We supply the builders of injection moulding machines, and two of them want a take-out robot that they can ship already bolted to their 800 to 1,000 t machines. It stands on top of the fixed platen, reaches down into the open mould, takes the moulding and lays it on a conveyor beside the machine. We expect to make 120 a year.

It has to carry 25 kg including the gripper, with the centre of that load up to 100 mm in front of the tool face, and turn the moulding from upright to flat. They need at least 1,500 mm of travel down, 850 mm along the machine's axis and 2,300 mm out to the side. For a pick 1,500 mm down and 300 mm forward, the mould may wait 5 s at most. The tool must come back to the same spot within 0.5 mm. A crane runs overhead, so nothing may stand more than 2.4 m above the platen's top, and the robot must weigh less than 700 kg. The platen has eight M20 threads: two rows 150 mm apart, four in each row at 150 mm pitch. Supply is 220 V single phase on a 25 A fuse, with 3.4 kW set aside for us, plus air at 0.49 MPa. It talks to the machine over Euromap 12, and the stop circuits need PL d. If the power fails, the arm stays up and keeps its part. If the air fails, neither arm nor wrist may drop.

Aim for 9,000 euros to build. We're a welding, sheet-metal and machining shop. Tooling for the whole robot can't pass 15,000 euros, our long mill takes 4 m, and two fitters do all the assembly.

# The design

**What hangs from the platen**

I start with the loads. Five seconds of open mould asks for about 6 m/s² vertically and 3 m/s² sideways, so the 25 kg load pulls down with 25 × 16 = 400 N when it starts upward. I set the travels at 1,700, 950 and 2,640 mm, 12 to 15% more than asked, so that the machine builder has room to place the pick and drop points.

My mass budget is 58 kg for the carriage with its drives, 55 for the crosswise beam, 40 for the head, 30 and 13 for the arm stages and 8 for the wrist. With the load, 229 kg moves sideways. With the arm fully forward, the moment about the traverse beam is (187 + 26) kg·m × 9.81 = 2.1 kNm. That twist decides the beam.

An open section is cheap and easy to bolt to, but it twists. A closed steel tube of 254 × 152 × 7.9 mm has a torsion constant of 5.1 × 10⁷ mm⁴; the same walls slit open have about 1.3 × 10⁵. Even the tube turns 1 mrad over 2 m, which lowers the tool by almost 2 mm. That sag repeats, so it can be taught out. In bending, the tube alone would sag 1.2 mm from the foot's edge to the farthest carriage position. I therefore weld a tapered box under it, 250 mm deep near the foot and 103 mm at the tip, from 8 mm plate.

Welded steel needs no pattern, which suits the tooling limit. It does warp. The rail pads go on as 15.9 mm bar and are cut to 12.2 mm after stress relief, along the whole 3.31 m frame, which fits the 4 m mill.

**A narrow beam under a long overhang**

The crosswise axis could be a fixed beam with the head running along it. Its end would then stay 1.47 m out wherever the arm was. I slide the whole beam instead. Drawn back, the moment falls from 2.1 to about 0.5 kNm for the run to the conveyor. The price is a tail that swings out behind the platen.

The traverse rails are only 184 mm apart, so the front one carries 2,100 / 0.184 + 1,120 = 12.5 kN. Three long size 25 blocks share that. The one that stands alone on its side of the arm takes about half, 6 kN, against a rating of 32.75 kN.

For the drive I compare a belt with a rack. Under an upright motor a belt stands on edge, and only 36 mm is free between pads and carriage plate. A belt that narrow, in a loop of over 5 m, would be soft. A module 2 rack lies flat in that space. The traverse and crosswise gearheads sit on slotted plates that slide 3 mm to set the backlash.

The crosswise beam is a 6063 extrusion, 140 × 152 mm. It weighs about 42 kg before its tail is tapered; in steel the same section would be about 80 kg heavier, which takes most of the slack under 700 kg and loads every move. Whether its die fits the tooling limit isn't costed yet. Extrusions aren't straight enough for rails, so the seats carry 2 mm of stock and are routed, with a ledge to line up one rail of each pair.

**1,700 mm down, under 2.4 m**

A one-piece arm has to stay in its upper guide, whose top is 914 mm above the platen. Even with 1,500 mm of travel it would stand 2,414 mm high when raised, before any cables. So the arm telescopes. A second motor on the first stage would add weight and cables to the arm. Instead, a steel-corded toothed belt runs round two pulleys on the first stage, one run clamped to the head and the other to the second stage. The tool moves twice as far as the rack.

Lifting at full acceleration takes 30 × 13 + 2 × 46 × 16 = 1,860 N at the rack. A 40 mm balancing cylinder gives back 1,056 mm² × 0.49 = 517 N, leaving about 1,345 N before rotor inertia. The 1.5 kW motor with 15:1 gives 1,680 N rated and 5,040 N peak. Crosswise needs 171 × 3 = 513 N against 757 N rated, and traverse 229 × 3 = 690 N against 755 N. Rotor inertia comes on top here too, and the peaks of three times those ratings cover it.

The lift gearhead's plate is dowelled, so its mesh can't be set. I stand its rack back 0.2 mm. Empty, the arm still leaves 72 × 9.81 − 517 = 190 N on one flank at rest, so that backlash doesn't show there.

**Turning the moulding**

The wrist only needs two positions, so an air cylinder and two stop screws do the work of a fourth servo for far less money. With the tool face 63 mm from the pivot, the load's lever is 163 mm: 40 Nm at rest and 65 Nm at full upward acceleration. An 80 mm bore on a 30 mm lever pushes with 67 Nm after a tenth lost in the seals. That is thin, so the heaviest, longest loads should be lifted more gently: 3 m/s² asks for 25 × 12.8 × 0.163 = 52 Nm and keeps the mould open 0.3 s longer, 4.4 s in all.

**When something lets go**

The motor brake holds 10 × 15 / 0.04 = 3,750 N at the rack. The loaded arm without balancing air needs 122 × 9.81 = 1,200 N. A pilot-operated check valve on each port of the flip cylinder locks the wrist; if they sat in the valve housing, a tube that burst on the way would let it drop.

If the belt parts, the second stage drops onto a shock absorber: 46 × 9.81 × 0.883 = 398 J against 400 J. There is no real margin, so a safe catch is missed, and a blow of 16 kN is four times what the brake holds, so the brake slips; how far has to be worked out, then tested. An absorber with a longer stroke must take its place, but no thicker, since the stages leave it only 30 mm, and the second stage's rail must sit higher so that it stays in its upper block. The stroke has to be worked out with the arm's own downward speed added; it makes the first stage heavier, and the brake may still slip. While anyone works under the raised arm, a 20 mm steel pin locks the second stage to the head. It goes through the motor plate and 83 mm on into the stage's side, with the tool 12 mm below its upper limit. If the brake lets go without balancing air, the pin carries (46 + 30 / 2) × 9.81 = 598 N, which bends it with 66 MPa. A set screw holds it drawn back while the robot runs. The lift's own buffers take 115 J. The moving arm brings 75 J, the motor's rotor about 50 J, and a motor still pushing at its peak would add 81 J, so outer switches brake the axis 44 mm before the buffer. If that fails, 206 J meets a buffer for 115 J, so stronger ones must be fitted.

**Covers, lines and fitting**

The cabinet, valve housing, tray and guards are laser-cut and folded sheet. The two rounded covers are vacuum-formed ABS over simple plugs; injection moulds would break the tooling limit. Most plates and blocks are 6061, laser-cut or milled. Guides, racks, gearheads, servos, cylinders and cable chains are bought.

Three chains carry the lines: behind the traverse beam, above the crosswise beam and over the arm. The last stands free without a guide, so it has a wider bend, of 100 mm radius.

The fitters screw rails and rack to the finished frame, slide on the carriage, then the crosswise beam, and bolt on the head. Motor, gearhead and pinion are joined on the bench. The telescope follows, then lift drive, wrist, housing and cabinet, with the chains, the housing's lid and the cabinet's door last. The middle block on the front rail is turned round so that a grease gun reaches its nipple.

**Against the brief**

- Payload, 25 kg: met at rest; the wrist at full acceleration is to be tested.
- Turn from upright to flat: met, 90 degrees between stop screws.
- Travels: met, 1,700, 950 and 2,640 mm between limits.
- Mould open 5 s: two strokes of 1.17 s, two of 0.63 s and 0.5 s to grip make 4.1 s. Met on paper; the arm's settling is to be tested.
- Return within 0.5 mm: to be tested.
- Height, 2.4 m: met, about 2.15 m at the top of the arm's chain.
- Mass, 700 kg: about 600 kg by estimate; to be weighed.
- Platen threads: met, eight 22 mm holes in two rows 150 mm apart, at 150 mm pitch.
- Supply, 3.4 kW at 220 V: met while the axes move one at a time, as in this cycle: the lift's 1,500 W and 150 W of controls leave 1,750 W for losses. All three at rated output, 3,250 W, with 150 W of controls would leave nothing for losses, so the controller's program must rule that out. The wrist and balancer are sized for 0.49 MPa.
- Euromap 12: connector and relay board are made for it; the signals are to be tested on the machine. PL d: the safety relay is rated for it; the whole circuit's level has to be worked out to ISO 13849-1, and the circuit is to be tested.
- Power failure: met by the brake, with valves that keep grip and vacuum. Air failure: met for arm and wrist, also if a tube to the wrist bursts. With plain valves a part held by suction would fall, and one in an air gripper might. So the ejectors have non-return valves, with release valves that stay shut without power, so that the part can still be set down, and the gripper's lines pass a pilot-operated check valve in the valve housing; how long suction and grip then hold is to be tested.
- Build cost, 9,000 euros: not costed; parts and hours must be added up before release. The welded frame, air wrist, folded sheet and formed covers serve it.
- Tooling, 15,000 euros: not costed; toolmakers' prices are needed first. It goes on extrusion dies, forming plugs and jigs.
- Two fitters for 120 a year: not shown; the fitting hours have to be worked out.

Some weak spots stay open. The centre of mass lies beyond the foot, so the robot must hang from its two hoist points until it is bolted down. The traverse and crosswise motors have no brakes, so both axes need transport locks for hoisting and shipping. For assembly, storage and shipping, its foot is bolted to a transport frame of 100 × 100 × 5 mm steel tube, which we weld before the fitters start on the first robot. With the carriage at its farthest, the centre of mass lies (396 × 0.89 + 204 × 2.36) / 600 = 1.39 m out from the foot's middle, and with the arm fully forward and empty (187 + 26 − 25 × 1.8) / 600 = 0.28 m in front of it. The frame reaches 1.9 m out and 0.6 m to each side. Rails and racks run uncovered, so the machine builder must confirm that the fence keeps hands away. With the arm at its upper limit, the tool's lower edge is still 6 mm below the platen's top, and it dips to 31 mm below as the wrist turns, so the machine builder must check that tool and moulding clear the guard on their way out. Neither answer is in yet.

The model that follows doesn't have the longer absorber, the stronger lift buffers or the transport locks yet, and I can't release the robot before they are in.

design.py (build123d, millimetres) builds the pieces and their assembly, and ends with product, the parts list, where each made piece names the folder of its shop programs. Part 1 of 5:

FILE: design.py
"""Take-out robot for injection moulding machines: servo traverse, sliding crosswise beam, telescopic arm, air flip wrist."""

import math

from build123d import *


# ---- Axes, from the pose as drawn, buffer to buffer; between the limits the tool travels 2,640, 950 and 1,700
# Of the three switches of an axis the middle one is the limit at both ends. The outer ones see their flags a pitch sooner:
# they give home, and brake an axis that comes too fast.
TRAVERSE = (-560, 2088)
CROSSWISE = (-58, 900)
LIFT = (0, 858)  # of the first stage; the belt doubles it at the tool
OVERTRAVEL = 4  # from a limit switch to its buffer
FLIP = (0, 90)
PAYLOAD = 25  # with its centre up to 100 before the tool face

# ---- Stock
THIN, SHEET, PANEL, STRAP = 1.52, 1.9, 2.66, 3.04  # sheet steel, bent to a radius of one thickness
HALF, FIVE_EIGHTHS, THREE_QUARTERS, INCH, BLOCK = 12.7, 15.88, 19.05, 25.4, 38.1  # aluminium plate
SEAT_STOCK = 2  # on the extrusions, milled off the seats of rails, blocks and racks

# ---- Metric screws, by size
PITCH = {3: 0.5, 4: 0.7, 5: 0.8, 6: 1, 8: 1.25, 10: 1.5, 12: 1.75, 16: 2}
CLEARANCE = {3: 3.4, 4: 4.5, 5: 5.5, 6: 6.6, 8: 9, 10: 11, 12: 13, 20: 22}
COUNTERBORE = {4: 8, 5: 9.5, 6: 11, 8: 14.5, 10: 17.5}
CAP_HEAD = {3: (5.5, 2.5), 4: (7, 3), 5: (8.5, 4), 6: (10, 5), 8: (13, 6), 10: (16, 8)}  # ISO 4762: head, key
BUTTON_HEAD = {4: (7.6, 2.5), 5: (9.5, 3), 6: (10.5, 4), 8: (14, 5), 10: (17.5, 6)}  # ISO 7380: head, key
HEX_HEAD = {8: (13, 5.3)}  # ISO 4017: flats, height
NUTS = {4: (4, 7, 3.2), 6: (6, 10, 5.2), 8: (8, 13, 6.8), 12: (12, 18, 10.8)}  # ISO 4032: thread, flats, height
THIN_NUT, GLAND_NUT, PANEL_NUT, SWITCH_NUT = (12, 18, 6), (16, 22, 5), (22, 29, 5), (12, 17, 4)
CLINCH = {3: (4.2, 6.3, 1.5), 4: (5.4, 7.9, 2), 5: (6.4, 8.7, 2)}  # self-clinching nuts: hole, body, height
WASHERS = {8: (8.4, 16, 1.6), 12: (13, 24, 2.5)}  # ISO 7089: bore, outside, thickness
THICK_WASHERS = {8: (8.4, 23, 4), 10: (10.5, 28, 4)}  # DIN 6340
LEAD_IN = 0.5
DOWEL_D, SHEAR_PIN_D, DOWEL_L, DOWEL_IN = 6, 10, 24, 12  # ISO 2338
PIN_GRIP, PIN_SLIP = 0.02, 0.02  # holes for m6 pins are reamed so much under to hold them, or over to slip on
CIRCLIP_GROOVE, CIRCLIP_SLOT, CIRCLIP_T = 19, 1.3, 1.2  # DIN 471 for a shaft of 20

# ---- Profile rails, racks, buffers, switches
RAIL_PITCH = 60
RAIL_25 = dict(w=23, h=22, waist=16.6, hole=7, head=11, sink=9, top=36, gap=5.5, wide=70, body=47, flange=14, long=84, steel=58, bx=45, by=57, m=8, deep=14)
RAIL_20 = dict(w=20, h=17.5, waist=14.6, hole=6, head=9.5, sink=8.5, top=30, gap=4.6, wide=44, body=44, flange=8, long=77.5, steel=50.5, bx=36, by=32, m=5, deep=6)
LONG_25 = {**RAIL_25, "long": 104.6, "steel": 78.6}
TRAVERSE_RAIL_L, CROSS_RAIL_L, ARM_RAIL_L = 3220, 1900, 1360
LEDGE_W, LEDGE_H, DATUM_PINS = 6, 3, 14  # each rack and one rail of each axis lie against a milled ledge, that rail's blocks against pins
MODULE, PRESSURE_ANGLE, BACKLASH = 2, 20, 0.12
RACK_W, RACK_LINE, RACK_TEETH, RACK_HOLES, RACK_HOLE_Y, RACK_SINK = 20, 18, 160, 8, 7.5, 7
RACK_L = RACK_TEETH * MODULE * math.pi
PINION_FACE, PINION_L, SHOULDER = 22, 45, 34  # SHOULDER: from the gearhead's face to the pinion
BUFFER_D, BUFFER_H, BUFFER_STUD = 40, 35, 18
BUFFER_BORE, BUFFER_FLOOR, BUFFER_HEAD = 18, 4, (16, 5)  # a hollow barrel, with its own screw through the floor
ABSORBER = dict(d=25, pitch=1.5, long=93, tail=(21, 8), rod=8, head=20, stroke=25, out=35)
ABSORBER_NUT = (ABSORBER["d"], 30, 8)
FLAG_L, FLAG_W, FLAG_H, FLAG_HOLES, FLAG_SINK = 80, 15.875, 9.525, 25, 4.5
SWITCH_D, SWITCH_GAP, SWITCH_TAIL = 12, 2.5, 40  # M12 x 1 barrel to IEC 60947-5-2
SWITCH_PITCH = {"traverse": 24, "crosswise": 40, "lift": 40}  # crosswise and lift stop within it; shock absorbers stop the traverse

# ---- Servo drives: gearhead, motor and pinion of each frame size
LARGE = dict(side=120, body=72, waist=108, neck=33, adapter=24, pilot=110, circle=130, m=8, collar=40, shaft=25, key=(8, 7, 32), keyway=3.3, end=10,
             flange=130, motor_pilot=110, motor_circle=145, motor_m=8, motor_shaft=(22, 55), cap=(104, 50), teeth=40, hub=50, recess=0)
SMALL = dict(side=90, body=55, waist=78, neck=25, adapter=20, pilot=80, circle=100, m=6, collar=30, shaft=20, key=(6, 6, 25), keyway=2.8, end=8,
             flange=80, motor_pilot=70, motor_circle=90, motor_m=6, motor_shaft=(19, 35), cap=(72, 30), teeth=30, hub=42, recess=9)
BRAKED = {**LARGE, "cap": (104, 32)}
MOTOR_FLANGE_T, PILOT_L, MOTOR_PILOT_L, RECESS_D, GEARHEAD_THREAD, TAIL_SHAFT = 12, 10, 4, 28, 18, 14
TRAVERSE_MOTOR_L, CROSS_MOTOR_L, LIFT_MOTOR_L, BRAKE_L = 101, 105, 108, 26
POWER_PLUG, SIGNAL_PLUG, SOCKET_H, SOCKET_BACK = (28, 23), (22, 17), 8, 20  # M23 and M17 plugs: body, thread
RATIOS = {"traverse": 10, "crosswise": 10, "lift": 15}
SLIDE_SLOT = 3  # travel of a gearhead plate, for the backlash

# ---- Pedestal: z = 0 is the platen, x = 0 the middle of the foot
FOOT_L, FOOT_W, FOOT_T = 660, 262, 23  # inch plate; its sole is milled on the welded and stress-relieved frame
FOOT_CHAMFER = 1  # takes the plasma's edge off the lip
FOOT_BOLTS_X, FOOT_BOLTS_Y = (-225, -75, 75, 225), (-75, 75)  # M20 into the platen
FOOT_DRAINS, FOOT_DRAIN_D = (150, 90), 6.5  # let the wash run out of the box before painting
PED_T, PED_W, PED_H, PED_HALF, PED_TIP = 7.94, 240, 415, 320, 1912
KNEE_Z, TIP_Z, BELLY_R = 165, 312, 24
PED_INSIDE = PED_W - 2 * PED_T
RIBS_X, RIB_HOLE = (480, 950, 1420), 60
HAND_HOLE, HAND_HOLE_X, HAND_HOLE_Z = (200, 150, 40), 150, 150  # in the rear side, for the platen bolts
FRAME_EARTH_AT = (285, 157)  # M5 in the rear side, on a spot masked from the paint

# ---- Traverse beam
BEAM_X0, BEAM_X1, BEAM_W, BEAM_H, BEAM_R = -515, 2788, 254, 152.4, 12
BEAM_WALL = 7.94
BEAM_TOP = PED_H + BEAM_H
PAD_T, PAD_EDGE, FRONT_PAD_W, REAR_PAD_W = 12.2, 111, 38.1, 76.2
PAD_BAR, PAD_JOINT = 15.875, 1155  # the bar as welded on; each pad is in two lengths, milled and ground as one
PAD_TOP = BEAM_TOP + PAD_T
RAIL_Y, RACK_X0, LONG_RACK = 92, -346, 3
STOP_L, STOP_H, STOP_NOSE, STOP_CHIN, STOP_AXIS_Z, FAR_STOP_Y = 64, 78, 24, 42, 60, -44
STOP_TOE, STOP_TOE_H, STOP_HOLES, STOP_PIN_X = 44, 20, (-33, -11), 44
ZONE_X, ZONE_L, ZONE_HOLES = 1470, 1000, 5  # over this bar the arm is clear of the moulding machine
HOIST_X, HOIST_Y, HOIST_D, HOIST_L = (-80, 1440), -50, 31.75, 24  # for two M16 eye bolts DIN 580, each side of the centre of mass
POST_X, POST_Y, POST_H, POST_D = 2695, 50, 50, 12  # safety post behind the rack's end
CAP_X, CAP_L, CAP_W, CAP_H, CAP_EDGE_R = 2730, 126, 266, 176, 9
CAP_BROW, CAP_BROW_R, CAP_NOSE, CAP_NOSE_R = 58, 130, 38, 64
CAP_SHOULDER, CAP_SHOULDER_R, CAP_SWEEP = 72, 36, 50  # the flanks sweep in toward the nose by this angle
CAP_NOTCH_X, CAP_NOTCH_R, CAP_SCREW_X, CAP_SCREW_Z = 14, 39, 46, 57
CAP_WALL, DRAFT, CAP_SPOT_D, CAP_SPOT_Y = 2.8, 3, 11, 129.9

# ---- Carriage: from the middle of the crosswise beam, on top of the plate
CAR_X, CAR_T, CAR_SINK = 260, 31.75, 9
CAR_TOP = PAD_TOP + RAIL_25["top"] + CAR_T
CAR_LEFT, CAR_RIGHT, CAR_FRONT, CAR_REAR, CAR_SIDE, CAR_WING = -175, 280, -186, 250, 130, 105
NOTCH_X, NOTCH_W = -73, 50  # takes the inner buffer
TRAVERSE_BLOCKS_X, CROSS_BLOCKS_Y, CROSS_RAIL_X = (-132, 237), (-143, 207), 47
MIDDLE_BLOCKS_X = (116, 52)  # on the front and on the rear rail
MIDDLE_BLOCKS_TURN = (180, 0)  # the front one's grease nipple looks away from its close neighbour
TRAVERSE_DRIVE_X, TRAVERSE_PLATE, TRAVERSE_SLOTS, PINION_ROOM = 206, (180, 132), (76, 40), 8
CROSS_DRIVE_Y, CROSS_PLATE, CROSS_SLOTS = 32, (100, 140), (35, 58)
STAND_X, STAND_Y, STAND_FEET, STAND_TOPS = -138, (-142, 110), (-92, 44, 92), (-105, 90)
PILLAR_X, PILLAR_Y, PILLAR_W, PILLAR_HOLES = 98, 108, 76.2, 22
TRAVERSE_SWITCH, CROSS_SWITCH = (104, -46), (-90, 136)  # the middle one of three
ZONE_SWITCH = (92, -24)
STRIKER_D, STRIKER_L, STRIKER_STUD, STRIKER_Z = 38.1, 195, 20, -13  # its end covers the hollow buffer

# ---- Crosswise beam: from the middle of its underside, at the head
CROSS_L, CROSS_W, CROSS_H, TAPER_Y, TAIL_H = 2015, 140, 152, 1125, 86
CROSS_FLOOR, CROSS_SIDE, CROSS_ROOF, CROSS_BOSS = 16, 12, 13, 20
ROOF_END_Y, ROOF_RELIEF = 1235, (80, 105)  # under the tail cover the roof ends blunt, before the taper thins it to an edge
GROOVE_Z, GROOVE_W, GROOVE_DEEP = 17, 5, 2
CROSS_RAIL_Y, CROSS_RACK_Y, CROSS_RACK_Z = 1005, 529, 8
RACK_PAD_Y, RACK_PAD_T, RACK_PAD_TOP = 120, 1, 22  # the rack's seat on the left flank begins behind the cheek
CROSS_ENDS_X, CROSS_ENDS_Z, CROSS_DOWEL_Z = 55, (18, 138), 76
CHEEK_SCREW_Y, CHEEK_SCREWS_Z = 70, (42, 78, 114)
WINDOWS, WINDOW_X, WINDOW_R = ((12, 62), (250, 350)), (-22, 46), 10  # cable ways in the roof
DUCT_Y, DUCT_L, DUCT_W, DUCT_H, DUCT_LIP, DUCT_HOLES = 237, 738, 58, 44, 18, (130, 420, 710)
TAIL_COVER_Y, TAIL_HOLES = 1225, (1300, 1630, 1960)
DOG_BUFFER_Z = RAIL_25["top"] - STRIKER_Z  # both buffers lie in line with the striker, level with the carriage plate
DOG_W, DOG_L, DOG_H, DOG_HOLES, DOG_SINK = 50.8, 38.1, DOG_BUFFER_Z + BUFFER_D / 2, 15, 23
TAPER = math.atan((CROSS_H - TAIL_H) / (CROSS_L - TAPER_Y))

# ---- Arm: x from the middle of the second stage, y from its front
ARM_X, ARM_Y = 282, -785
TWO_Z, TWO_L, TWO_W, TWO_D = 380, 1452, 70, 65
TWO_FACE, TWO_SIDE, TWO_RAIL_Z, TWO_ENDS_X = 12, 6, 719, 16
OUTLET_D, OUTLET_Z, HATCH_Z, HATCH_H, HATCH_HOLES = 25, 53, 29, 46, 14
BLANK_Z = 1278  # a blanking screw in the front, where a tube clip can go
CREST_Z, CREST_H, CREST_W, CREST_D, CREST_TONGUE, CREST_HOLES_X, CREST_HOLES_Z = 1397, 280, 76, 22, 61, 18, (18, 43)
ONE_Z, ONE_L = 450, 1448
ONE_X, ONE_W, ONE_D, ONE_FACE, ONE_SIDE, ONE_PAD = CAR_X - ARM_X, 110, 60, 11, 10, 3
ONE_Y = TWO_D + RAIL_20["top"]
ONE_BACK = ONE_Y + ONE_D
ONE_RAILS_X, ONE_RAIL_Z, ONE_BLOCKS_Z, ONE_ENDS, ONE_RACK_Z, ACCESS_D = 35, 700, (40, 400), (48.5, 23), 200, 10.5
LIFT_MESH = 0.2  # the lift drive is dowelled and can't be set, so its rack stands back; the arm's weight rests on one flank
MAST_X, MAST_W, MAST_D, MAST_WALL, MAST_R, MAST_HOLE = 84, 25.4, 63.5, 3.175, 4.76, 20
BELT_X, BELT_Y, BELT_W, PULLEYS_Z = 58.5, 45, 25, (51, 1395)
BELT_PITCH, BELT_BACK, BELT_LAND, BELT_TOOTH, PULLEY_TEETH = 8, 1.55, 0.69, ((2.7, 0), (1.5, 3.1)), 24  # HTD 8M
BELT_R = PULLEY_TEETH * BELT_PITCH / (2 * math.pi)
PULLEY_W, PULLEY_FLANGE = 30, 67
PULLEY_BEARING, WRIST_BEARING = (17, 22.8, 35, 10), (20, 25.4, 37, 9)  # 6003 and 6904: bore, inner ring, outside, width
BEARING_GRIP, SHAFT_GRIP, AXLE_PLAY = 0.02, 0.01, 0.015  # N7 seats, k5 shaft, g6 axle
AXLE_FOOT, AXLE_COLLAR, AXLE_BORE, AXLE_SEATS = (30, 8), 22, 10.5, (10.5, 25)
AXLE_STACK, BEARING_SPACER = AXLE_SEATS[1] + PULLEY_BEARING[3], AXLE_SEATS[1] - AXLE_SEATS[0] - PULLEY_BEARING[3]
AXLE_L, SEAT_FLOAT = AXLE_STACK - 0.5, 0.3  # the screw clamps the inner rings and their spacer; the outer bearing stands off its shoulder
SLIDER_T, SLIDER_W, SLIDER_L, JACK_Y, JACK_L, JACK_IN = 15.875, 50.8, 52, 16, 85, 26
SLIDER_STAND = PULLEYS_Z[0] - SLIDER_L / 2
CLAMP_W, CLAMP_L, CLAMP_T, CLAMP_HOLES, CLAMP_GROOVE = 43, 96, 9.53, (16, 28), (5.6, 3.5)
CLAMPS_Z = (597, 1693)  # on the head and on the second stage, above the platen
LUG_HOLES, LUG_SINK = (-14, 0, 14), 5.5
LIFT_DOG_L, LIFT_DOG_BUFFER, LIFT_DOG_HOLES = 46, 26, 11
DROP_STOP_L, DROP_STOP_HOLES = 76.2, (-14, -60)
HOLDER_X, HOLDER_Z, HOLDER_W, HOLDER_T, HOLDER_L, HOLDER_BORE, HOLDER_HOLES = -40, 200, 31.75, 28.575, 110, 33, (-54, -76, -98)
CATCH_Y, CATCH_W, CATCH_T, CATCH_L, CATCH_HOLES, CATCH_SINK = 50, 38.1, 9.525, 140, 5, 6.2
ARM_SWITCH_AT, ARM_UP = (22, 90), 60  # on the motor plate; it sees the second stage over the top 60 of its way
ARM_PIN_AT, ARM_PIN_D, ARM_PIN_L, ARM_PIN_HEAD = (24, -90), 20, 114, (30, 14)  # locks the second stage to the motor plate
ARM_PIN_OUT, ARM_PIN_DOWN = 90, 20  # it is parked so far out, and goes in with the second stage so far below its upper end

# ---- Head: z from the axis of the lift motor
HEAD_Z, LIFT_DRIVE_Y = 722, 65
HEAD_Y = ONE_BACK + RAIL_20["top"]
HEAD_BACK = HEAD_Y + INCH
HEAD_LEFT, HEAD_RIGHT, HEAD_LOW, HEAD_TOP, HEAD_STEP = -118, 80, -218, 193, (42, 117)
HEAD_BLOCKS_Z, HEAD_SINK, BEAM_SINK, LIFT_SWITCH_Z = (-177, 153), 5.4, 10.5, -96
CHEEK_L, CHEEK_LOW, CHEEK_TOE, CHEEK_ENDS_Z = 90, -175, 38, (-55, 20, 85)
MOTOR_PLATE_FRONT, MOTOR_PLATE_HALF, MOTOR_PLATE_HEEL = -5, 118, 42
MOTOR_PLATE_SCREWS, MOTOR_PLATE_DOWELS = (-190, -100, -20, 55), (-145, 104)
DOWEL_SLOT, DOWEL_SLOT_DEEP = 2, DOWEL_IN + 1  # the upper dowel locates the motor plate; the lower one only clocks it, in a slot so much longer than wide
HOOD_LEFT, HOOD_RIGHT, HOOD_TOP, HOOD_SILL, HOOD_DEEP, HOOD_HOLES = -255, -47, 131, 45, 92, 90
ANCHOR_TOP, ANCHOR_NOSE, ANCHOR_HEEL, ANCHOR_SCREWS_Z = -72, -175, 100, (-185, -105)
BALANCER_X, BALANCER_Y, BALANCER_Z, BALANCER_STROKE = 122, 158, -183, 950
BALANCER = dict(bore=40, side=54, barrel=51, cap=33, dead=105, holes=38, collar=35, nose=21, rod=16, stud=24, drawn_in=30)  # ISO 15552, bore 40
BALANCER_SCREW = (943, 8, 2)  # on the barrel's flank: height, head, rise
SEAT_L, SEAT_W, SEAT_H, SEAT_HOLES, SEAT_HOLE_Z = 104, 72, 36, (-38, 0, 38), -24
BAND_RIM, BAND_PLAY, BAND_HOLES = 10, 0.4, (56, 72)

# ---- Wrist: from the flip axis
WRIST_Y, WRIST_Z, WRIST_W, WRIST_FRONT, WRIST_REAR, WRIST_STEP = 26, 70, 118, -29, 71, (34, 10)
WRIST_TOP, WRIST_INSIDE = TWO_Z - WRIST_Z, WRIST_W - 2 * HALF
WRIST_SCREWS_Y, WRIST_SCREW_Z, WRIST_SINK, SEAT_LIP = (0, 48), 291, 18, 33
WRIST_DOWELS_Y = (-18, 63)
FLIP_STOPS_Y, FLIP_STOPS_L, STOP_EAR_Y, STOP_EAR_Z = (-48, 49), (35, 50), -57, (20, 36)  # stop screws for 0 and 90 degrees, in the left plate
TOOL_W, TOOL_FACE, TOOL_BACK, TOOL_LOW, TOOL_TOP, TOOL_R = 138, -63, -31, -68, 4, 18
TOOL_HOLES, TOOL_DOWELS = (56, 18), 30  # four M8 and two dowels for the gripper
HUB_W, CRANK, CRANK_SLOT, CRANK_SLOT_Y, PIN_D, GRUB_X = 90, 30, 21.4, 12, 12, 26
HUB_CORNERS = ((-45, TOOL_TOP, 12), (14, 30, 22), (62, -46, 16), (TOOL_BACK, -36, 10))
SHAFT_L, PIN_PLAY, PIN_THREAD = 127, 0.03, 15
FLIP_CYLINDER = dict(bore=80, stroke=65, d=89, top=24, long=145, cap=28, eye=24, rod=20, ports=(38, 155))  # lengths down from its pin
TRUNNION_Z, PORT_WINDOW, TRUNNION_SPACER = 240, 34, 34
TRUNNION_D, SPACER_D = 16, 24
ROD_END_L, ROD_END_IN, ROD_END_EYE, ROD_END_BALL = 54, 20, 32, (22.2, 16)  # ISO 12240-4, M12
PORT, FITTING_ARM, ELBOW_H, FLOW_CONTROL_H = (13.16, 1.337, 8), 22, 16, 26  # G1/4: diameter, pitch, length
PILOT_PORTS = (20, 31.5)  # up a flow control's barrel: the feed for the other's check valve, and the pilot of its own
COUPLING, COUPLING_AT, COUPLING_HOLES = (19, 30, 76), (-10, 150), 32

# ---- Housing on the carriage: from the middle of its underside
TUB_AT, TUB_W, TUB_L, TUB_H, TUB_LIP = (215, 75, 888), 340, 460, 110, 22
TUB_TABS_X, TUB_TAB_W, LID_SCREWS_Y = 125, 40, 180
DOME_X, DOME_Y, DOME_H, DOME_R, LID_WALL = (-148, 164), (-224, 194), 70, 16, 2.4
TUB_INLET, TUB_INLET_Z, GROMMETS, GROMMET_D = (66, 30, 6), 28, ((-135, -60), (140, -130)), 35
LID_NOTCH_W, LID_NOTCH_H = 52, 46
GLAND_Y, GLAND_Z, GLAND_D, GLAND_H, GLAND_THREAD, GLAND_SEAL = -190, 38, 16, 23, 10, 1.2
LAMP_AT, LAMP_D, BEZEL_D, LAMP_DEPTH, BUTTON_DEPTH = (108, 72), 22, 29, 42, 47
LAMP_LENS, MUSHROOM = (28, 3, 12), (40, 20, 39)  # diameter, from, to
VALVES, VALVES_AT = (110, 80, 55), (-85, 120)
EJECTOR, EJECTORS_AT, REGULATOR, REGULATOR_AT = (18, 70, 45), ((-40, -30), (-10, -30)), (42, 42, 75), (40, -30)
CHECK_VALVE, CHECK_VALVE_AT = (30, 60, 40), (0, 180)
JUNCTION, JUNCTION_AT = (160, 70), (20, -160)
JUNCTION_PLUGS = {
    **{f"{axis} {k}": (12.5 * (3 * n + k - 4), 22) for n, axis in enumerate(("crosswise", "lift", "traverse")) for k in range(3)},
    "arm up": (-62.5, 22), "outside": (62.5, 22), "bus": (35, 0), "valves": (-50, 0), "wrist": (-18, 0),
    "ejector 0": (-45, -22), "ejector 1": (-30, -22), "regulator": (30, -22), "lamp": (45, -22), "interlock": (60, -22)}
BOARD_T, BOARD_EDGE, BOARD_HOLE, STANDOFF_H = 2, 5, 3.2, 10
STANDOFF, PANEL_STANDOFF = (3, 5.5, STANDOFF_H, 6), (5, 8, 15, 8)  # thread, flats, height, length of thread
HORN_L, HORN_TOP, HORN_EAR, HORN_SHELF, HORN_HOLES = 90, 52, 42, 78, ((20, 34), (18, 42))

# ---- Cable chains: pitch, height, width, greatest angle of a link
WIDE_CHAIN, SLIM_CHAIN = (56, 28, 68, 30), (50, 24, 48, 36)
STIFF_CHAIN = (*SLIM_CHAIN[:3], 29)  # stands free over the arm, on a wider bend
CHAIN_SIDE, CHAIN_BAR, CHAIN_PIN, CHAIN_PLAY, CHAIN_SOLE, CHAIN_END_L, CHAIN_HOLES = 4.6, 2.2, 8, 0.2, 2, 50, (32, 12)
COMB_L, COMB_PITCH = 12, 10  # the lines are tied to a comb at each end of a chain
TRAVERSE_CHAIN_Y, TRAVERSE_CHAIN_X, TRAVERSE_CHAIN_END = 200, 1254, (490, 860)
CROSS_CHAIN_Y, CROSS_CHAIN_Z, ARM_CHAIN_Z, ARM_CHAIN_Y = 1030, 1030, 1910, 259
CHAIN_LINKS = {"traverse": 33, "crosswise": 24, "arm": 31}
CHAIN_BACK = 1  # degrees that a link gives the wrong way
ANGLE_W, ANGLE_LEG, ANGLE_FOOT, ANGLE_HOLE, ANGLE_FOOT_HOLE = 48, 58, 50, 42, 38
POWER_CABLE, BRAKE_CABLE, ENCODER_CABLE, SIGNAL_CABLE, SWITCH_LEAD, MAINS_CORE = 9, 11, 6, 9, 3.5, 4.4
SUPPLY_TUBE, AIR_TUBE, GRIP_TUBE = 8, 6, 4
BUNDLE_X, HEAD_LINES_Y = 9, 27  # the wrist's lines in the slim chains; where the head's lines leave the beam
TRAY_X, TRAY_L, TRAY_Z, TRAY_W, TRAY_WALLS, TRAY_HOLES, TRAY_HOLE_Z = 1160, 1540, 418, 116, (80, 30), 5, 62

# ---- Cabinet: from the middle of the wall that faces the pedestal
CAB_AT, CAB_W, CAB_D = (625, PED_W / 2 + PAD_BAR, 337), 530, 265
CAB_H, CAB_LIP, DOOR_RIM, DOOR_HOLES_X = 424, 24, 16, (-220, 0, 220)
PANEL_W, PANEL_H, PANEL_EDGE, CAB_BOLTS_X, CAB_BOLTS_Z, CAB_PAD_W = 500, 364, 12, 225, (-85, 53), 38.1
EAR, EAR_T, TERMINAL_H, TERMINAL_EDGE = 12, 2, 6, 9  # mounting ears and terminal strips of the bought units
UNITS = {  # width, height, depth, places on the panel
    "Servo drive": ((80, 150, 170), ((5, 88), (91, 88), (177, 88))), "Controller": ((60, 150, 130), ((-72, 88),)),
    "Power supply": ((40, 125, 115), ((-128, 88),)), "Safety relay": ((45, 100, 120), ((-178, 88),)),
    "Breaker": ((36, 85, 70), ((-190, -105),)), "Supply breaker": ((36, 85, 70), ((-150, -105),)), "Mains filter": ((55, 100, 45), ((-100, -105),)),
    "Contactor": ((45, 80, 85), ((-45, -105), (4, -105))), "Terminal block": ((36, 70, 50), ((48, -105),))}
RESISTOR, RESISTORS_AT = (40, 120, 22), ((90, 150), (150, 150), (210, 150))  # on the floor, by the air outlet
RELAY_BOARD, RELAY_BOARD_AT = (160, 100), (150, -112)
RELAY_PLUGS = {"interlock": (-62, -40), "controller": (-26, -40), "supply": (14, -40), "safety": (36, -40), "brake": (58, -40), "machine": (-10, 40)}
FAN, FAN_T, FAN_HOLES, FAN_AT, VENT, VENT_PITCH = 92, 25, 82.5, (130, 125), (60, 5), 10
CONNECTORS = {  # size, place, cut-out; the Euromap 12 housing is of size 32 A, with four screws at 92 x 42
    "Machine connector": ((56, 80, 28, 42), (190, -60), (48, 74)), "Mains inlet": ((40, 40, 28), (70, -120), (30, 30)),
    "Pendant socket": ((34, 34, 22), (110, -30), (24, 24)), "Fence socket": ((34, 34, 22), (60, 10), (24, 24))}
ISOLATOR, ISOLATOR_AT, ISOLATOR_HOLES, ISOLATOR_SHAFT, ISOLATOR_PLATE = (60, 60, 55), (215, 45), 48, 10, (64, 64, 4)
STOP_BUTTON_AT, RESET_BUTTON_AT, EARTH_AT, WALL_EARTH_AT = (-190, 130), (-120, 130), (-225, -150), (120, -180)
AIR_UNIT, AIR_UNIT_AT, SHUT_OFF_W = (50, 100, 55), (1040, 325), 45

LOW, HIGH = (Align.CENTER, Align.CENTER, Align.MIN), (Align.CENTER, Align.CENTER, Align.MAX)
WAY = {"+x": (1, 0, 0), "-x": (-1, 0, 0), "+y": (0, 1, 0), "-y": (0, -1, 0), "+z": (0, 0, 1), "-z": (0, 0, -1)}


# ======================================================================== Features

def both(half, middle=0):
    return middle - half, middle + half


def row(count, pitch, middle=0):
    return [middle + (k - (count - 1) / 2) * pitch for k in range(count)]


def grid(first, second):
    return [(u, v) for u in first for v in second]


def square(bolt_circle):
    return grid(both(bolt_circle / math.sqrt(8)), both(bolt_circle / math.sqrt(8)))


def frame(origin, x_way, z_way):
    return Location(Plane(origin, x_dir=WAY[x_way], z_dir=WAY[z_way]))


def spots(way, level, points):
    """Places on the face at that level which looks that way; points give the two other coordinates, in the order x, y, z."""
    k = "xyz".index(way[1])
    return [frame((*p[:k], level, *p[k:]), "+y" if k == 0 else "+x", way) for p in points]


def on(parents, places):
    """Each of the places, on each of the parents."""
    return [a * b for a in (parents if isinstance(parents, list) else [parents]) for b in (places if isinstance(places, list) else [places])]


def drill(places, d, depth):
    with Locations(*places):
        Cylinder(d / 2, depth, align=HIGH, mode=Mode.SUBTRACT)


def tap(places, m, depth):
    """Blind tapped holes: the core is drilled three pitches deeper than the thread."""
    drill(places, m, depth)
    drill(places, round(m - PITCH[m] + 0.01, 1), depth + 3 * PITCH[m])


def tap_through(places, m, wall):
    drill(places, m, wall)


def clinch(places, m, wall):
    drill(places, CLINCH[m][0], wall)


def clear(places, m, depth, sink=0):
    """Clearance holes, counterbored for a cap head if sink is given."""
    drill(places, CLEARANCE[m], depth)
    if sink:
        drill(places, COUNTERBORE[m], sink)


def seat(places, d, depth):
    """Fitting bores with a lead-in."""
    drill(places, d, depth)
    with Locations(*places):
        Cone(d / 2, d / 2 + LEAD_IN, LEAD_IN, align=HIGH, mode=Mode.SUBTRACT)


def pin_holes(places, fit, d=DOWEL_D):
    """Blind reamed holes for pins, so much over their size."""
    seat(places, d + fit, DOWEL_IN + 2)


def brick(xs, ys, zs, mode=Mode.ADD):
    with Locations((min(xs), min(ys), min(zs))):
        Box(*(max(v) - min(v) for v in (xs, ys, zs)), align=Align.MIN, mode=mode)


def rod(d, z0, z1, mode=Mode.ADD):
    with Locations((0, 0, z0)):
        Cylinder(d / 2, z1 - z0, align=LOW, mode=mode)


def outline(*corners):
    """A sketch through corners (u, v) or (u, v, radius)."""
    with BuildSketch() as shape:
        Polygon(*[c[:2] for c in corners], align=None)
        for u, v, radius in (c for c in corners if len(c) > 2):
            fillet(shape.vertices().sort_by_distance((u, v, 0))[0], radius)
    return shape.sketch


def folded(corners, t, radius=None):
    """The section of a bent sheet that lies to the left of the line through the corners."""
    points, radius = [Vector(c) for c in corners], radius or t
    lefts = [(b - a).normalized().rotate(Axis.Z, 90) for a, b in zip(points, points[1:])]
    near, far = [], []
    for p, a, b in zip(points, lefts[:1] + lefts, lefts + lefts[-1:]):
        q, turn = p + (a + b) * (t / (1 + a.dot(b))), a.cross(b).Z
        near.append((p.X, p.Y, radius + t * (turn > 0)) if abs(turn) > 1e-6 else (p.X, p.Y))
        far.append((q.X, q.Y, radius + t * (turn < 0)) if abs(turn) > 1e-6 else (q.X, q.Y))
    return outline(*near, *far[::-1])


# ======================================================================== Frames of the links, and hole patterns that two pieces share

BEAM = Pos(0, 0, BEAM_TOP)
CAP = Pos(CAP_X, 0, PED_H + BEAM_H / 2)
CARRIAGE = Pos(CAR_X, 0, CAR_TOP)
CROSS_Y, CROSS_Z = ARM_Y + HEAD_BACK, CAR_TOP + RAIL_25["top"]
CROSS = Pos(CAR_X, CROSS_Y, CROSS_Z)
HEAD, ONE, TWO = (Pos(ARM_X, ARM_Y, z) for z in (HEAD_Z, ONE_Z, TWO_Z))
WRIST = Pos(ARM_X, ARM_Y + WRIST_Y, WRIST_Z)
TUB, CAB = Pos(*TUB_AT), Pos(*CAB_AT)
LID = TUB * Pos(0, 0, TUB_H)
TRAY = Pos(TRAY_X, BEAM_W / 2, TRAY_Z)
PANEL_Y = SHEET + PANEL_STANDOFF[2] + PANEL
STAND_H = TUB_AT[2] - CAR_TOP


def gearhead_length(size):
    return size["body"] + size["neck"] + size["adapter"]


def rail_holes(length, level=0):
    return spots("+z", level, grid(row((length - 16) // RAIL_PITCH + 1, RAIL_PITCH), [0]))


def block_holes(size, above=0):
    return spots("+z", size["top"] + above, grid(both(size["bx"] / 2), both(size["by"] / 2)))


def datum_pins(size):
    """Beside a block's ground flank, in the plate that it is screwed to."""
    return spots("-z", size["top"], grid(both(DATUM_PINS), [-(size["wide"] + DOWEL_D) / 2]))


def rack_holes(level=0, metres=1):
    return spots("+z", level, grid(row(metres * RACK_HOLES, RACK_L / RACK_HOLES, metres * RACK_L / 2), [RACK_HOLE_Y]))


def flag_holes(level=0):
    return spots("+z", level, grid(both(FLAG_HOLES), [0]))


def zone_holes(level=0):
    return spots("+z", level, grid(row(ZONE_HOLES, (ZONE_L - 2 * FLAG_HOLES) / (ZONE_HOLES - 1)), [0]))


def ear_holes(size, level=0):
    """One in each ear, or two if a fourth size says how far apart."""
    return spots("+z", level, grid(both(size[3] / 2) if size[3:] else [0], both((size[1] + EAR) / 2)))


def board_holes(size, level=0):
    return spots("+z", level, grid(both(size[0] / 2 - BOARD_EDGE), both(size[1] / 2 - BOARD_EDGE)))


def pitch_radius(size):
    return size["teeth"] * MODULE / 2


FLAG_PAST = both(FLAG_L / 2 - OVERTRAVEL)

# On the traverse beam
TRAVERSE_RAILS = [Pos(BEAM_X0 + TRAVERSE_RAIL_L / 2, y, PAD_T) for y in both(RAIL_Y)]
PAD_SPANS = (BEAM_X0, PAD_JOINT), (PAD_JOINT, BEAM_X0 + TRAVERSE_RAIL_L)
TRAVERSE_RACK = frame((RACK_X0 + LONG_RACK * RACK_L, pitch_radius(LARGE) + RACK_LINE, PAD_T), "-x", "+z")
TRAVERSE_LEDGE = (pitch_radius(LARGE) + RACK_LINE, RAIL_Y - RAIL_25["w"] / 2)  # between the rack and the rear rail
TRAVERSE_STOPS = [frame((CAR_X + NOTCH_X + TRAVERSE[0] - ABSORBER["out"], 0, 0), "-x", "+z"), Pos(CAR_X + CAR_RIGHT + TRAVERSE[1] + ABSORBER["out"], FAR_STOP_Y, 0)]
ZONE_BAR = Pos(ZONE_X + ZONE_L / 2, ZONE_SWITCH[1], 0)
HOIST_BOSSES = spots("+z", 0, grid(HOIST_X, [HOIST_Y]))
TRAVERSE_FLAGS = [Pos(CAR_X + TRAVERSE_SWITCH[0] + end + past, TRAVERSE_SWITCH[1], 0) for end, past in zip(TRAVERSE, FLAG_PAST)]
TRAY_SCREWS = grid(row(TRAY_HOLES, TRAY_L / TRAY_HOLES, TRAY_L / 2), [TRAY_HOLE_Z])
CAP_SCREWS = [hole for way, y in zip(("-y", "+y"), both(CAP_SPOT_Y)) for hole in spots(way, y, grid([CAP_SCREW_X], both(CAP_SCREW_Z)))]

# On the carriage. A drive's frame lies on its gearhead's face, with z toward the motor and x toward the rack.
TRAVERSE_BLOCKS = [Pos(x, y, -CAR_T - RAIL_25["top"]) * Rot(0, 0, turn if x == middle else 0)
                   for y, middle, turn in zip(both(RAIL_Y), MIDDLE_BLOCKS_X, MIDDLE_BLOCKS_TURN) for x in (*TRAVERSE_BLOCKS_X, middle)]
CROSS_BLOCKS = [frame((x, y, RAIL_25["top"]), "+y", "-z") for x, y in grid(both(CROSS_RAIL_X), CROSS_BLOCKS_Y)]
CARRIAGE_PINS = on(TRAVERSE_BLOCKS[3:] + CROSS_BLOCKS[:2], datum_pins(RAIL_25))
TRAVERSE_DRIVE = frame((TRAVERSE_DRIVE_X, 0, HALF), "+y", "+z")
CROSS_DRIVE = frame((STAND_X - HALF, CROSS_DRIVE_Y, RAIL_25["top"] + CROSS_RACK_Z + RACK_LINE + pitch_radius(SMALL)), "-z", "-x")
STAND_MID = STAND_X + THREE_QUARTERS / 2
PILLAR_SCREWS = grid([PILLAR_X], both(PILLAR_HOLES, PILLAR_Y))
TRAVERSE_SWITCHES = spots("-z", -CAR_T, grid(row(3, SWITCH_PITCH["traverse"], TRAVERSE_SWITCH[0]), [TRAVERSE_SWITCH[1]]) + [ZONE_SWITCH])
CROSS_SWITCHES = spots("+x", STAND_X + THREE_QUARTERS, grid(row(3, SWITCH_PITCH["crosswise"], CROSS_SWITCH[0]), [CROSS_SWITCH[1]]))
LONG_NOSE = PAD_T + RAIL_25["top"] - FLAG_H - SWITCH_GAP
CROSS_SWITCHES_SET = on(CROSS_SWITCHES, Pos(0, 0, -STAND_X - THREE_QUARTERS - CROSS_W / 2 - FLAG_H - SWITCH_GAP - LONG_NOSE))  # screwed in to their gap
STRIKER = spots("+y", CAR_REAR, [(0, STRIKER_Z)])

# On the crosswise beam
CHAIN_X = ARM_X - CAR_X
CROSS_RAILS = [frame((x, CROSS_RAIL_Y, 0), "+y", "-z") for x in both(CROSS_RAIL_X)]
CROSS_LEDGE = both(LEDGE_W / 2, (RAIL_25["w"] + LEDGE_W) / 2 - CROSS_RAIL_X)
RACK_PAD_X = -CROSS_W / 2 - RACK_PAD_T
CROSS_RACK = frame((RACK_PAD_X, CROSS_RACK_Y + RACK_L, CROSS_RACK_Z), "-y", "-x")
CROSS_DOGS = [frame((0, CAR_FRONT - CROSS_Y + CROSSWISE[0] - BUFFER_H, 0), "-y", "-z"),
              frame((0, CAR_REAR + STRIKER_L - CROSS_Y + CROSSWISE[1] + BUFFER_H, 0), "+y", "-z")]
CROSS_FLAGS = [frame((-CROSS_W / 2, CROSS_SWITCH[0] - CROSS_Y + end + past, CROSS_SWITCH[1] - RAIL_25["top"]), "+y", "-x") for end, past in zip(CROSSWISE, FLAG_PAST)]
CROSS_ENDS, CROSS_DOWELS = grid(both(CROSS_ENDS_X), CROSS_ENDS_Z), grid(both((CROSS_W - CROSS_SIDE) / 2), [CROSS_DOWEL_Z])
DUCT = Pos(CHAIN_X, DUCT_Y, CROSS_H)
DUCT_SCREWS = grid(both(DUCT_W / 2 + DUCT_LIP - 7), DUCT_HOLES)
TAIL_SCREWS = [Pos(x, y, CROSS_H - (y - TAPER_Y) * math.tan(TAPER)) * Rot(-math.degrees(TAPER), 0, 0) for x, y in grid(both((CROSS_W - CROSS_SIDE) / 2), TAIL_HOLES)]
SLIM_SOLE, WIDE_SOLE = SLIM_CHAIN[1] / 2 + CHAIN_SOLE, WIDE_CHAIN[1] / 2 + CHAIN_SOLE
HEAD_ANGLE = Pos(CHAIN_X, ARM_CHAIN_Y + SLIM_SOLE - HEAD_BACK, CROSS_H)
ANGLE_SCREWS = grid(both(CHAIN_HOLES[1]), [ANGLE_FOOT_HOLE])

# On the head
BEAM_END = Pos(ONE_X, HEAD_BACK, CROSS_Z - HEAD_Z)
HEAD_BLOCKS = [frame((x, ONE_BACK, z), "+z", "+y") for x, z in grid(both(ONE_RAILS_X, ONE_X), HEAD_BLOCKS_Z)]
HEAD_PINS = on(HEAD_BLOCKS[:2], datum_pins(RAIL_20))
LIFT_DRIVE = frame((HEAD_LEFT - THREE_QUARTERS, LIFT_DRIVE_Y, 0), "+y", "-x")
LIFT_SWITCHES = spots("-y", HEAD_Y, grid([ONE_X], row(3, SWITCH_PITCH["lift"], LIFT_SWITCH_Z)))
ARM_SWITCH = spots("+x", HEAD_LEFT, [ARM_SWITCH_AT])
ARM_PIN = spots("-x", HEAD_LEFT - THREE_QUARTERS, [ARM_PIN_AT])[0]
ARM_PIN_SCREW = spots("-z", -MOTOR_PLATE_HALF, [(HEAD_LEFT - THREE_QUARTERS / 2, ARM_PIN_AT[0])])
CHEEKS_X = both((CROSS_W + FIVE_EIGHTHS) / 2, ONE_X)
HEAD_MID = HEAD_Y + INCH / 2
SEAT = Pos(BALANCER_X, BALANCER_Y, BALANCER_Z)
SEAT_SCREWS = on(SEAT, spots("+x", HEAD_RIGHT - BALANCER_X, grid(SEAT_HOLES, [SEAT_HOLE_Z])))
BALANCER_HOLES = grid(both(BALANCER["holes"] / 2), both(BALANCER["holes"] / 2))
CLAMP_SCREWS = grid(both(CLAMP_HOLES[0]), both(CLAMP_HOLES[1]))

# On the stages
ONE_LEFT, ONE_RIGHT = both(ONE_W / 2, ONE_X)
ONE_MID = ONE_Y + ONE_D / 2
ONE_RAILS = [frame((x, ONE_BACK, ONE_RAIL_Z), "+z", "+y") for x in both(ONE_RAILS_X, ONE_X)]
ONE_BLOCKS = [frame((0, TWO_D, z), "+z", "+y") for z in ONE_BLOCKS_Z]
LIFT_RACK = frame((ONE_LEFT - ONE_PAD, LIFT_DRIVE_Y + pitch_radius(LARGE) + LIFT_MESH + RACK_LINE, ONE_RACK_Z + RACK_L), "-z", "-x")
BACK_LEDGE = both(LEDGE_W / 2, ONE_X - ONE_RAILS_X + (RAIL_20["w"] + LEDGE_W) / 2)
FRONT_LEDGE, TWO_LEDGE = (both(LEDGE_W / 2, (RAIL_20[across] + LEDGE_W) / 2) for across in ("wide", "w"))
RACK_LEDGE = both(LEDGE_W / 2, LIFT_RACK.position.Y + LEDGE_W / 2)
ONE_SCREWS = grid(both(ONE_ENDS[0], ONE_X), both(ONE_ENDS[1], ONE_MID))
LIFT_FLAGS = [frame((ONE_X, ONE_BACK, HEAD_Z + LIFT_SWITCH_Z - ONE_Z + end + past), "+z", "+y") for end, past in zip(LIFT, FLAG_PAST)]
LIFT_STOP = Pos(ONE_RIGHT, ONE_MID, THREE_QUARTERS)  # it lies on the bottom plate
DROP_STOP = frame((ONE_RIGHT, ONE_MID, HEAD_Z + ANCHOR_TOP - ONE_Z + LIFT[1] + BUFFER_H), "+x", "-z")
LIFT_DOG_SCREWS = grid(both(LIFT_DOG_HOLES), [-THREE_QUARTERS / 2])
DROP_SCREWS, DROP_PIN = grid(both(LIFT_DOG_HOLES), DROP_STOP_HOLES), [(0, sum(DROP_STOP_HOLES) / 2)]
HOLDER = Pos(HOLDER_X, ONE_Y - HOLDER_T / 2, HOLDER_Z)
ARM_ABSORBER = HOLDER * Pos(0, 0, ABSORBER["long"] - HOLDER_BORE)
AXLES = [frame((MAST_X, BELT_Y, z), "+y", "-x") for z in PULLEYS_Z]
SLIDER_X = MAST_X + MAST_WALL + SLIDER_T / 2
JACKS = grid([SLIDER_X], both(JACK_Y, BELT_Y))
TWO_RAIL = frame((0, TWO_D, TWO_RAIL_Z), "+z", "+y")
TWO_WALLS = both((TWO_D - TWO_FACE) / 2, TWO_D / 2)
TWO_SCREWS, HATCH_SCREWS = grid(both(TWO_ENDS_X), TWO_WALLS), grid(TWO_WALLS, both(HATCH_HOLES, HATCH_Z))
CREST_SCREWS = grid(both(CREST_HOLES_X), CREST_HOLES_Z)
TWO_DOWELS = grid([0], TWO_WALLS)
CATCH = Pos(-TWO_W / 2, 0, ONE_Z + ARM_ABSORBER.position.Z + ABSORBER["out"] + LIFT[1] - TWO_Z)
CATCH_SCREWS = grid(TWO_WALLS[1:], row(CATCH_HOLES, CATCH_L / CATCH_HOLES, CATCH_L / 2))
ARM_FLAG = frame((-TWO_W / 2, ARM_SWITCH_AT[0], HEAD_Z + ARM_SWITCH_AT[1] + ARM_UP - FLAG_L / 2 - TWO_Z), "+z", "-x")
ARM_PIN_HOLE = spots("-x", -TWO_W / 2, [(ARM_PIN_AT[0], HEAD_Z + ARM_PIN_AT[1] + ARM_PIN_DOWN - TWO_Z)])
LUG = Pos(BELT_X, BELT_Y - BELT_R - BELT_BACK, CLAMPS_Z[1] - TWO_Z)

# On the wrist
TRUNNION = Pos(0, CRANK, TRUNNION_Z)
REEDS_Z = both(-CRANK, -FLIP_CYLINDER["top"] - FLIP_CYLINDER["long"] / 2)  # over the piston's middle at both ends of the stroke
TOOL_Z = (TOOL_LOW + TOOL_TOP) / 2
HUB_SLOPE = math.atan2(HUB_CORNERS[1][1] - TOOL_TOP, HUB_CORNERS[1][0] - HUB_CORNERS[0][0])
GRUB = Pos(GRUB_X, 0, 0) * Rot(math.degrees(HUB_SLOPE), 0, 0)
COUPLING_SCREWS = grid([COUPLING_AT[0]], both(COUPLING_HOLES, COUPLING_AT[1]))
FLIP_STOPS = [frame((0, y, face + HEX_HEAD[8][1]), "+y", "-z") for y, face in zip(FLIP_STOPS_Y, (TOOL_TOP, TOOL_BACK))]  # heads down, on the flip block's wing

# On the housing and the cabinet
TUB_SCREWS = [(x + CAR_X - TUB_AT[0], y - TUB_AT[1]) for x, y in grid([STAND_MID], STAND_TOPS) + PILLAR_SCREWS]
LID_SCREWS = grid([12 - TUB_W / 2], both(LID_SCREWS_Y)) + grid(both(TUB_TABS_X), [TUB_L / 2 - 12])
LID_NUTS = spots("+z", TUB_H, LID_SCREWS)
TUB_ANGLE = frame((ARM_X - TUB_AT[0], TUB_L / 2, CROSS_CHAIN_Z - SLIM_SOLE - TUB_AT[2]), "+x", "+y")
HORN = Pos(TUB_W / 2, TRAVERSE_CHAIN_Y + WIDE_CHAIN[2] / 2 + 7 - TUB_AT[1], 0)
GLAND = Pos(DOME_X[1] - GLAND_Z * math.tan(math.radians(DRAFT)), GLAND_Y, GLAND_Z) * Rot(0, 90 - DRAFT, 0)
TUB_UNITS = [(VALVES, [VALVES_AT]), (EJECTOR, EJECTORS_AT), (REGULATOR, [REGULATOR_AT]), (CHECK_VALVE, [CHECK_VALVE_AT])]
CAB_BOLTS, DOOR_SCREWS = grid(both(CAB_BOLTS_X), CAB_BOLTS_Z), grid(DOOR_HOLES_X, both(CAB_H / 2 - 14))
FAN_SCREWS = grid(both(FAN_HOLES / 2, FAN_AT[0]), both(FAN_HOLES / 2, FAN_AT[1]))
PANEL_SCREWS = grid(both(PANEL_W / 2 - PANEL_EDGE), both(PANEL_H / 2 - PANEL_EDGE))
RESISTORS = spots("+z", SHEET - CAB_H / 2, RESISTORS_AT)
ISOLATOR_SPOT, ISOLATOR_SCREWS = spots("-x", 0, [ISOLATOR_AT]), grid(both(ISOLATOR_HOLES / 2), both(ISOLATOR_HOLES / 2))
CHAIN_LOW = TRAY_Z + PANEL + WIDE_SOLE

# Clinch nuts in sheet, on the face that the screw enters
TRAY_NUTS = spots("+z", PANEL, grid([TRAVERSE_CHAIN_X - CHAIN_HOLES[0] - TRAY_X], both(CHAIN_HOLES[1], TRAVERSE_CHAIN_Y - BEAM_W / 2)))
TUB_NUTS = ([hole for size, places in TUB_UNITS for hole in on(spots("+z", SHEET, places), ear_holes(size))]
            + on(TUB_ANGLE, spots("+z", 0, ANGLE_SCREWS)) + on(HORN, spots("+x", 0, grid(*HORN_HOLES))))
JUNCTION_NUTS = on(Pos(*JUNCTION_AT, SHEET), board_holes(JUNCTION))
HORN_NUTS = on((TUB * HORN).inverse(), spots("+z", TRAVERSE_CHAIN_END[1] - WIDE_SOLE, grid([TRAVERSE_CHAIN_END[0] - CHAIN_HOLES[0]], both(CHAIN_HOLES[1], TRAVERSE_CHAIN_Y))))
ANGLE_NUTS = spots("-y", 0, grid(both(CHAIN_HOLES[1]), [ANGLE_HOLE]))
CREST_NUTS = spots("+y", 0, grid(both(CHAIN_HOLES[1]), [ARM_CHAIN_Z - CHAIN_HOLES[0] - TWO_Z - CREST_Z]))
SHELL_NUTS = spots("+y", CAB_D, DOOR_SCREWS) + on(RESISTORS, ear_holes(RESISTOR))
STANDOFF_NUTS = spots("+y", SHEET, PANEL_SCREWS)
CONNECTOR_NUTS = [hole for size, at, _ in CONNECTORS.values() for hole in on(spots("-x", 0, [at]), ear_holes(size))]
PANEL_NUTS = [hole for size, places in UNITS.values() for hole in on(spots("+y", 0, places), ear_holes(size))] + spots("+y", 0, [EARTH_AT])
RELAY_NUTS = on(spots("+y", 0, [RELAY_BOARD_AT]), board_holes(RELAY_BOARD))


# ======================================================================== Pedestal and traverse beam

BELLY = [(PED_HALF, FOOT_T), (PED_HALF, KNEE_Z), (PED_TIP, TIP_Z), (PED_TIP, PED_H)]


def make_foot():
    with BuildPart() as foot:
        with BuildSketch():
            RectangleRounded(FOOT_L, FOOT_W, 8)
        extrude(amount=FOOT_T)
        chamfer(foot.edges().group_by(Axis.Z)[-1], FOOT_CHAMFER)
        clear(spots("+z", FOOT_T, grid(FOOT_BOLTS_X, FOOT_BOLTS_Y)), 20, FOOT_T)
        drill(spots("+z", FOOT_T, grid(*map(both, FOOT_DRAINS))), FOOT_DRAIN_D, FOOT_T)
    return foot.part


def make_pedestal_front():
    with BuildPart() as side:
        with BuildSketch(Plane.XZ):
            add(outline((-PED_HALF, FOOT_T), BELLY[0], (*BELLY[1], BELLY_R), (*BELLY[2], BELLY_R + PED_T), BELLY[3], (-PED_HALF, PED_H)))
        extrude(amount=PED_T)
    return side.part

def make_pedestal_rear():
    with BuildPart() as side:
        add(make_pedestal_front())
        with BuildSketch(Plane.XZ):
            with Locations(*grid(both(HAND_HOLE_X), [HAND_HOLE_Z])):
                RectangleRounded(*HAND_HOLE)
        extrude(amount=PED_T, mode=Mode.SUBTRACT)
        tap_through(on(spots("+y", 0, [AIR_UNIT_AT]), ear_holes(AIR_UNIT)), 4, PED_T)
        tap_through(spots("+y", 0, [FRAME_EARTH_AT]), 5, PED_T)
    return side.part


def make_cabinet_pad():
    with BuildPart() as pad:
        brick(both(CAB_PAD_W / 2), (-PAD_BAR, 0), (CAB_BOLTS_Z[0] - CAB_PAD_W / 2, CAB_BOLTS_Z[1] + CAB_PAD_W / 2))
        tap_through(spots("+y", 0, grid([0], CAB_BOLTS_Z)), 8, PAD_BAR)
    return pad.part


def make_belly():
    with BuildPart() as belly:
        with BuildSketch(Plane.XZ):
            add(folded(BELLY, PED_T, BELLY_R))
        extrude(amount=PED_INSIDE / 2, both=True)
    return belly.part


def make_bulkhead(height=PED_H - FOOT_T):
    with BuildPart() as plate:
        with BuildSketch(Plane.YZ):
            with Locations((0, -height / 2)):
                Rectangle(PED_INSIDE, height)
                Circle(RIB_HOLE / 2, mode=Mode.SUBTRACT)  # vents the closed box
        extrude(amount=PED_T)
    return plate.part


def rib_height(x):
    slope = (TIP_Z - KNEE_Z) / (PED_TIP - PED_HALF)
    return PED_H - KNEE_Z - (x + PED_T - PED_HALF) * slope - PED_T * math.hypot(1, slope)


def make_inner_rib():
    return make_bulkhead(rib_height(RIBS_X[0]))


def make_middle_rib():
    return make_bulkhead(rib_height(RIBS_X[1]))


def make_outer_rib():
    return make_bulkhead(rib_height(RIBS_X[2]))


def make_traverse_beam():
    with BuildPart() as beam:
        with BuildSketch(Plane.YZ.offset(BEAM_X0)):
            with Locations((0, -BEAM_H / 2)):
                RectangleRounded(BEAM_W, BEAM_H, BEAM_R)
                RectangleRounded(BEAM_W - 2 * BEAM_WALL, BEAM_H - 2 * BEAM_WALL, BEAM_R - BEAM_WALL, mode=Mode.SUBTRACT)
        extrude(amount=BEAM_X1 - BEAM_X0)
        tap_through(on(TRAVERSE_STOPS, spots("+z", 0, grid(STOP_HOLES, [0]))), 10, BEAM_WALL)
        seat(on(TRAVERSE_STOPS, Pos(STOP_PIN_X, 0, 0)), SHEAR_PIN_D + PIN_SLIP, BEAM_WALL)
        drill(HOIST_BOSSES, HOIST_D, BEAM_WALL)
        tap_through(on(TRAVERSE_FLAGS, flag_holes()) + on(ZONE_BAR, zone_holes()), 4, BEAM_WALL)
        tap_through(on(BEAM.inverse() * TRAY, spots("+y", 0, TRAY_SCREWS)), 6, BEAM_WALL)
        tap_through(on(BEAM.inverse() * CAP, CAP_SCREWS), 5, 2 * BEAM_WALL)
    return beam.part


def make_beam_end():
    with BuildPart() as plate:
        with BuildSketch(Plane.YZ):
            RectangleRounded(BEAM_W - BEAM_WALL, BEAM_H - BEAM_WALL, BEAM_R - BEAM_WALL / 2)
        extrude(amount=-STRAP)
    return plate.part


def make_hoist_boss():
    with BuildPart() as boss:
        rod(HOIST_D, -HOIST_L, 0)
        tap_through([Pos()], 16, HOIST_L)
    return boss.part


def front_pad(span):
    with BuildPart() as pad:
        brick(span, (-PAD_EDGE, FRONT_PAD_W - PAD_EDGE), (0, PAD_T))
        tap_through(on(TRAVERSE_RAILS[0], rail_holes(TRAVERSE_RAIL_L)), 6, PAD_T)
    return pad.part


def rear_pad(span):
    with BuildPart() as pad:
        brick(span, (PAD_EDGE - REAR_PAD_W, PAD_EDGE), (0, PAD_T))
        brick(span, TRAVERSE_LEDGE, (PAD_T, PAD_T + LEDGE_H))
        tap_through(on(TRAVERSE_RAILS[1], rail_holes(TRAVERSE_RAIL_L)) + on(TRAVERSE_RACK, rack_holes(0, LONG_RACK)) + [Pos(POST_X, POST_Y, PAD_T)], 6, PAD_T)
    return pad.part


def make_front_pad():
    return front_pad(PAD_SPANS[0])


def make_outer_front_pad():
    return front_pad(PAD_SPANS[1])


def make_rear_pad():
    return rear_pad(PAD_SPANS[0])


def make_outer_rear_pad():
    return rear_pad(PAD_SPANS[1])


def make_traverse_stop():
    with BuildPart() as stop:
        with BuildSketch(Plane.XZ):
            add(outline((-STOP_TOE, 0), (STOP_L, 0), (STOP_L, STOP_H, 2), (0, STOP_H), (0, STOP_CHIN), (STOP_NOSE, STOP_CHIN, 10),
                        (STOP_NOSE, STOP_TOE_H, 10), (-STOP_TOE, STOP_TOE_H)))
        extrude(amount=BLOCK / 2, both=True)
        clear(spots("+z", STOP_TOE_H, grid(STOP_HOLES, [0])), 10, STOP_TOE_H)
        pin_holes(spots("-z", 0, [(STOP_PIN_X, 0)]), -PIN_GRIP, SHEAR_PIN_D)
        tap_through(spots("+x", STOP_L, [(0, STOP_AXIS_Z)]), ABSORBER["d"], STOP_L)
    return stop.part


def make_flag():
    with BuildPart() as flag:
        Box(FLAG_L, FLAG_W, FLAG_H, align=LOW)
        clear(flag_holes(FLAG_H), 4, FLAG_H, FLAG_SINK)
    return flag.part


def make_zone_bar():
    with BuildPart() as bar:
        Box(ZONE_L, FLAG_W, FLAG_H, align=LOW)
        clear(zone_holes(FLAG_H), 4, FLAG_H, FLAG_SINK)
    return bar.part


def cap_body(wall):
    """The end cap as a solid, less a wall all round; it runs on 10 past the mouth."""
    lean, past = math.tan(math.radians(DRAFT)), CAP_L + 15
    brow, shoulder = CAP_H / 2 - CAP_BROW * lean, CAP_W / 2 - CAP_SHOULDER * lean
    tip = shoulder - (past - CAP_SHOULDER) * math.tan(math.radians(CAP_SWEEP))
    with BuildPart() as body:
        with BuildSketch(Plane.XZ):
            add(outline((-10, -CAP_H / 2 - 10 * lean), (CAP_BROW, -brow, CAP_BROW_R), (CAP_L, -CAP_NOSE, CAP_NOSE_R),
                        (CAP_L, CAP_NOSE, CAP_NOSE_R), (CAP_BROW, brow, CAP_BROW_R), (-10, CAP_H / 2 + 10 * lean)))
            if wall:
                offset(amount=-wall)
        extrude(amount=CAP_W, both=True)
        with BuildSketch():
            add(outline((-10, -CAP_W / 2 - 10 * lean), (CAP_SHOULDER, -shoulder, CAP_SHOULDER_R), (past, -tip), (past, tip),
                        (CAP_SHOULDER, shoulder, CAP_SHOULDER_R), (-10, CAP_W / 2 + 10 * lean)))
            if wall:
                offset(amount=-wall)
        extrude(amount=CAP_H, both=True, mode=Mode.INTERSECT)
        fillet([e for e in body.edges() if abs((e @ 0.5).Y) > tip / 2 and (e @ 0.5).X > 0], CAP_EDGE_R - wall)
    return body.part


def make_end_cap():
    with BuildPart() as cap:
        add(cap_body(0))
        add(cap_body(CAP_WALL), mode=Mode.SUBTRACT)
        split(bisect_by=Plane.YZ)
        with BuildSketch(Plane.XZ):
            SlotCenterToCenter(2 * CAP_NOTCH_X, 2 * CAP_NOTCH_R)
        extrude(amount=CAP_W, both=True, mode=Mode.SUBTRACT)
        drill(on(CAP_SCREWS, Pos(0, 0, 2)), CAP_SPOT_D, 2)
        clear(CAP_SCREWS, 5, CAP_WALL + 1)
    return cap.part
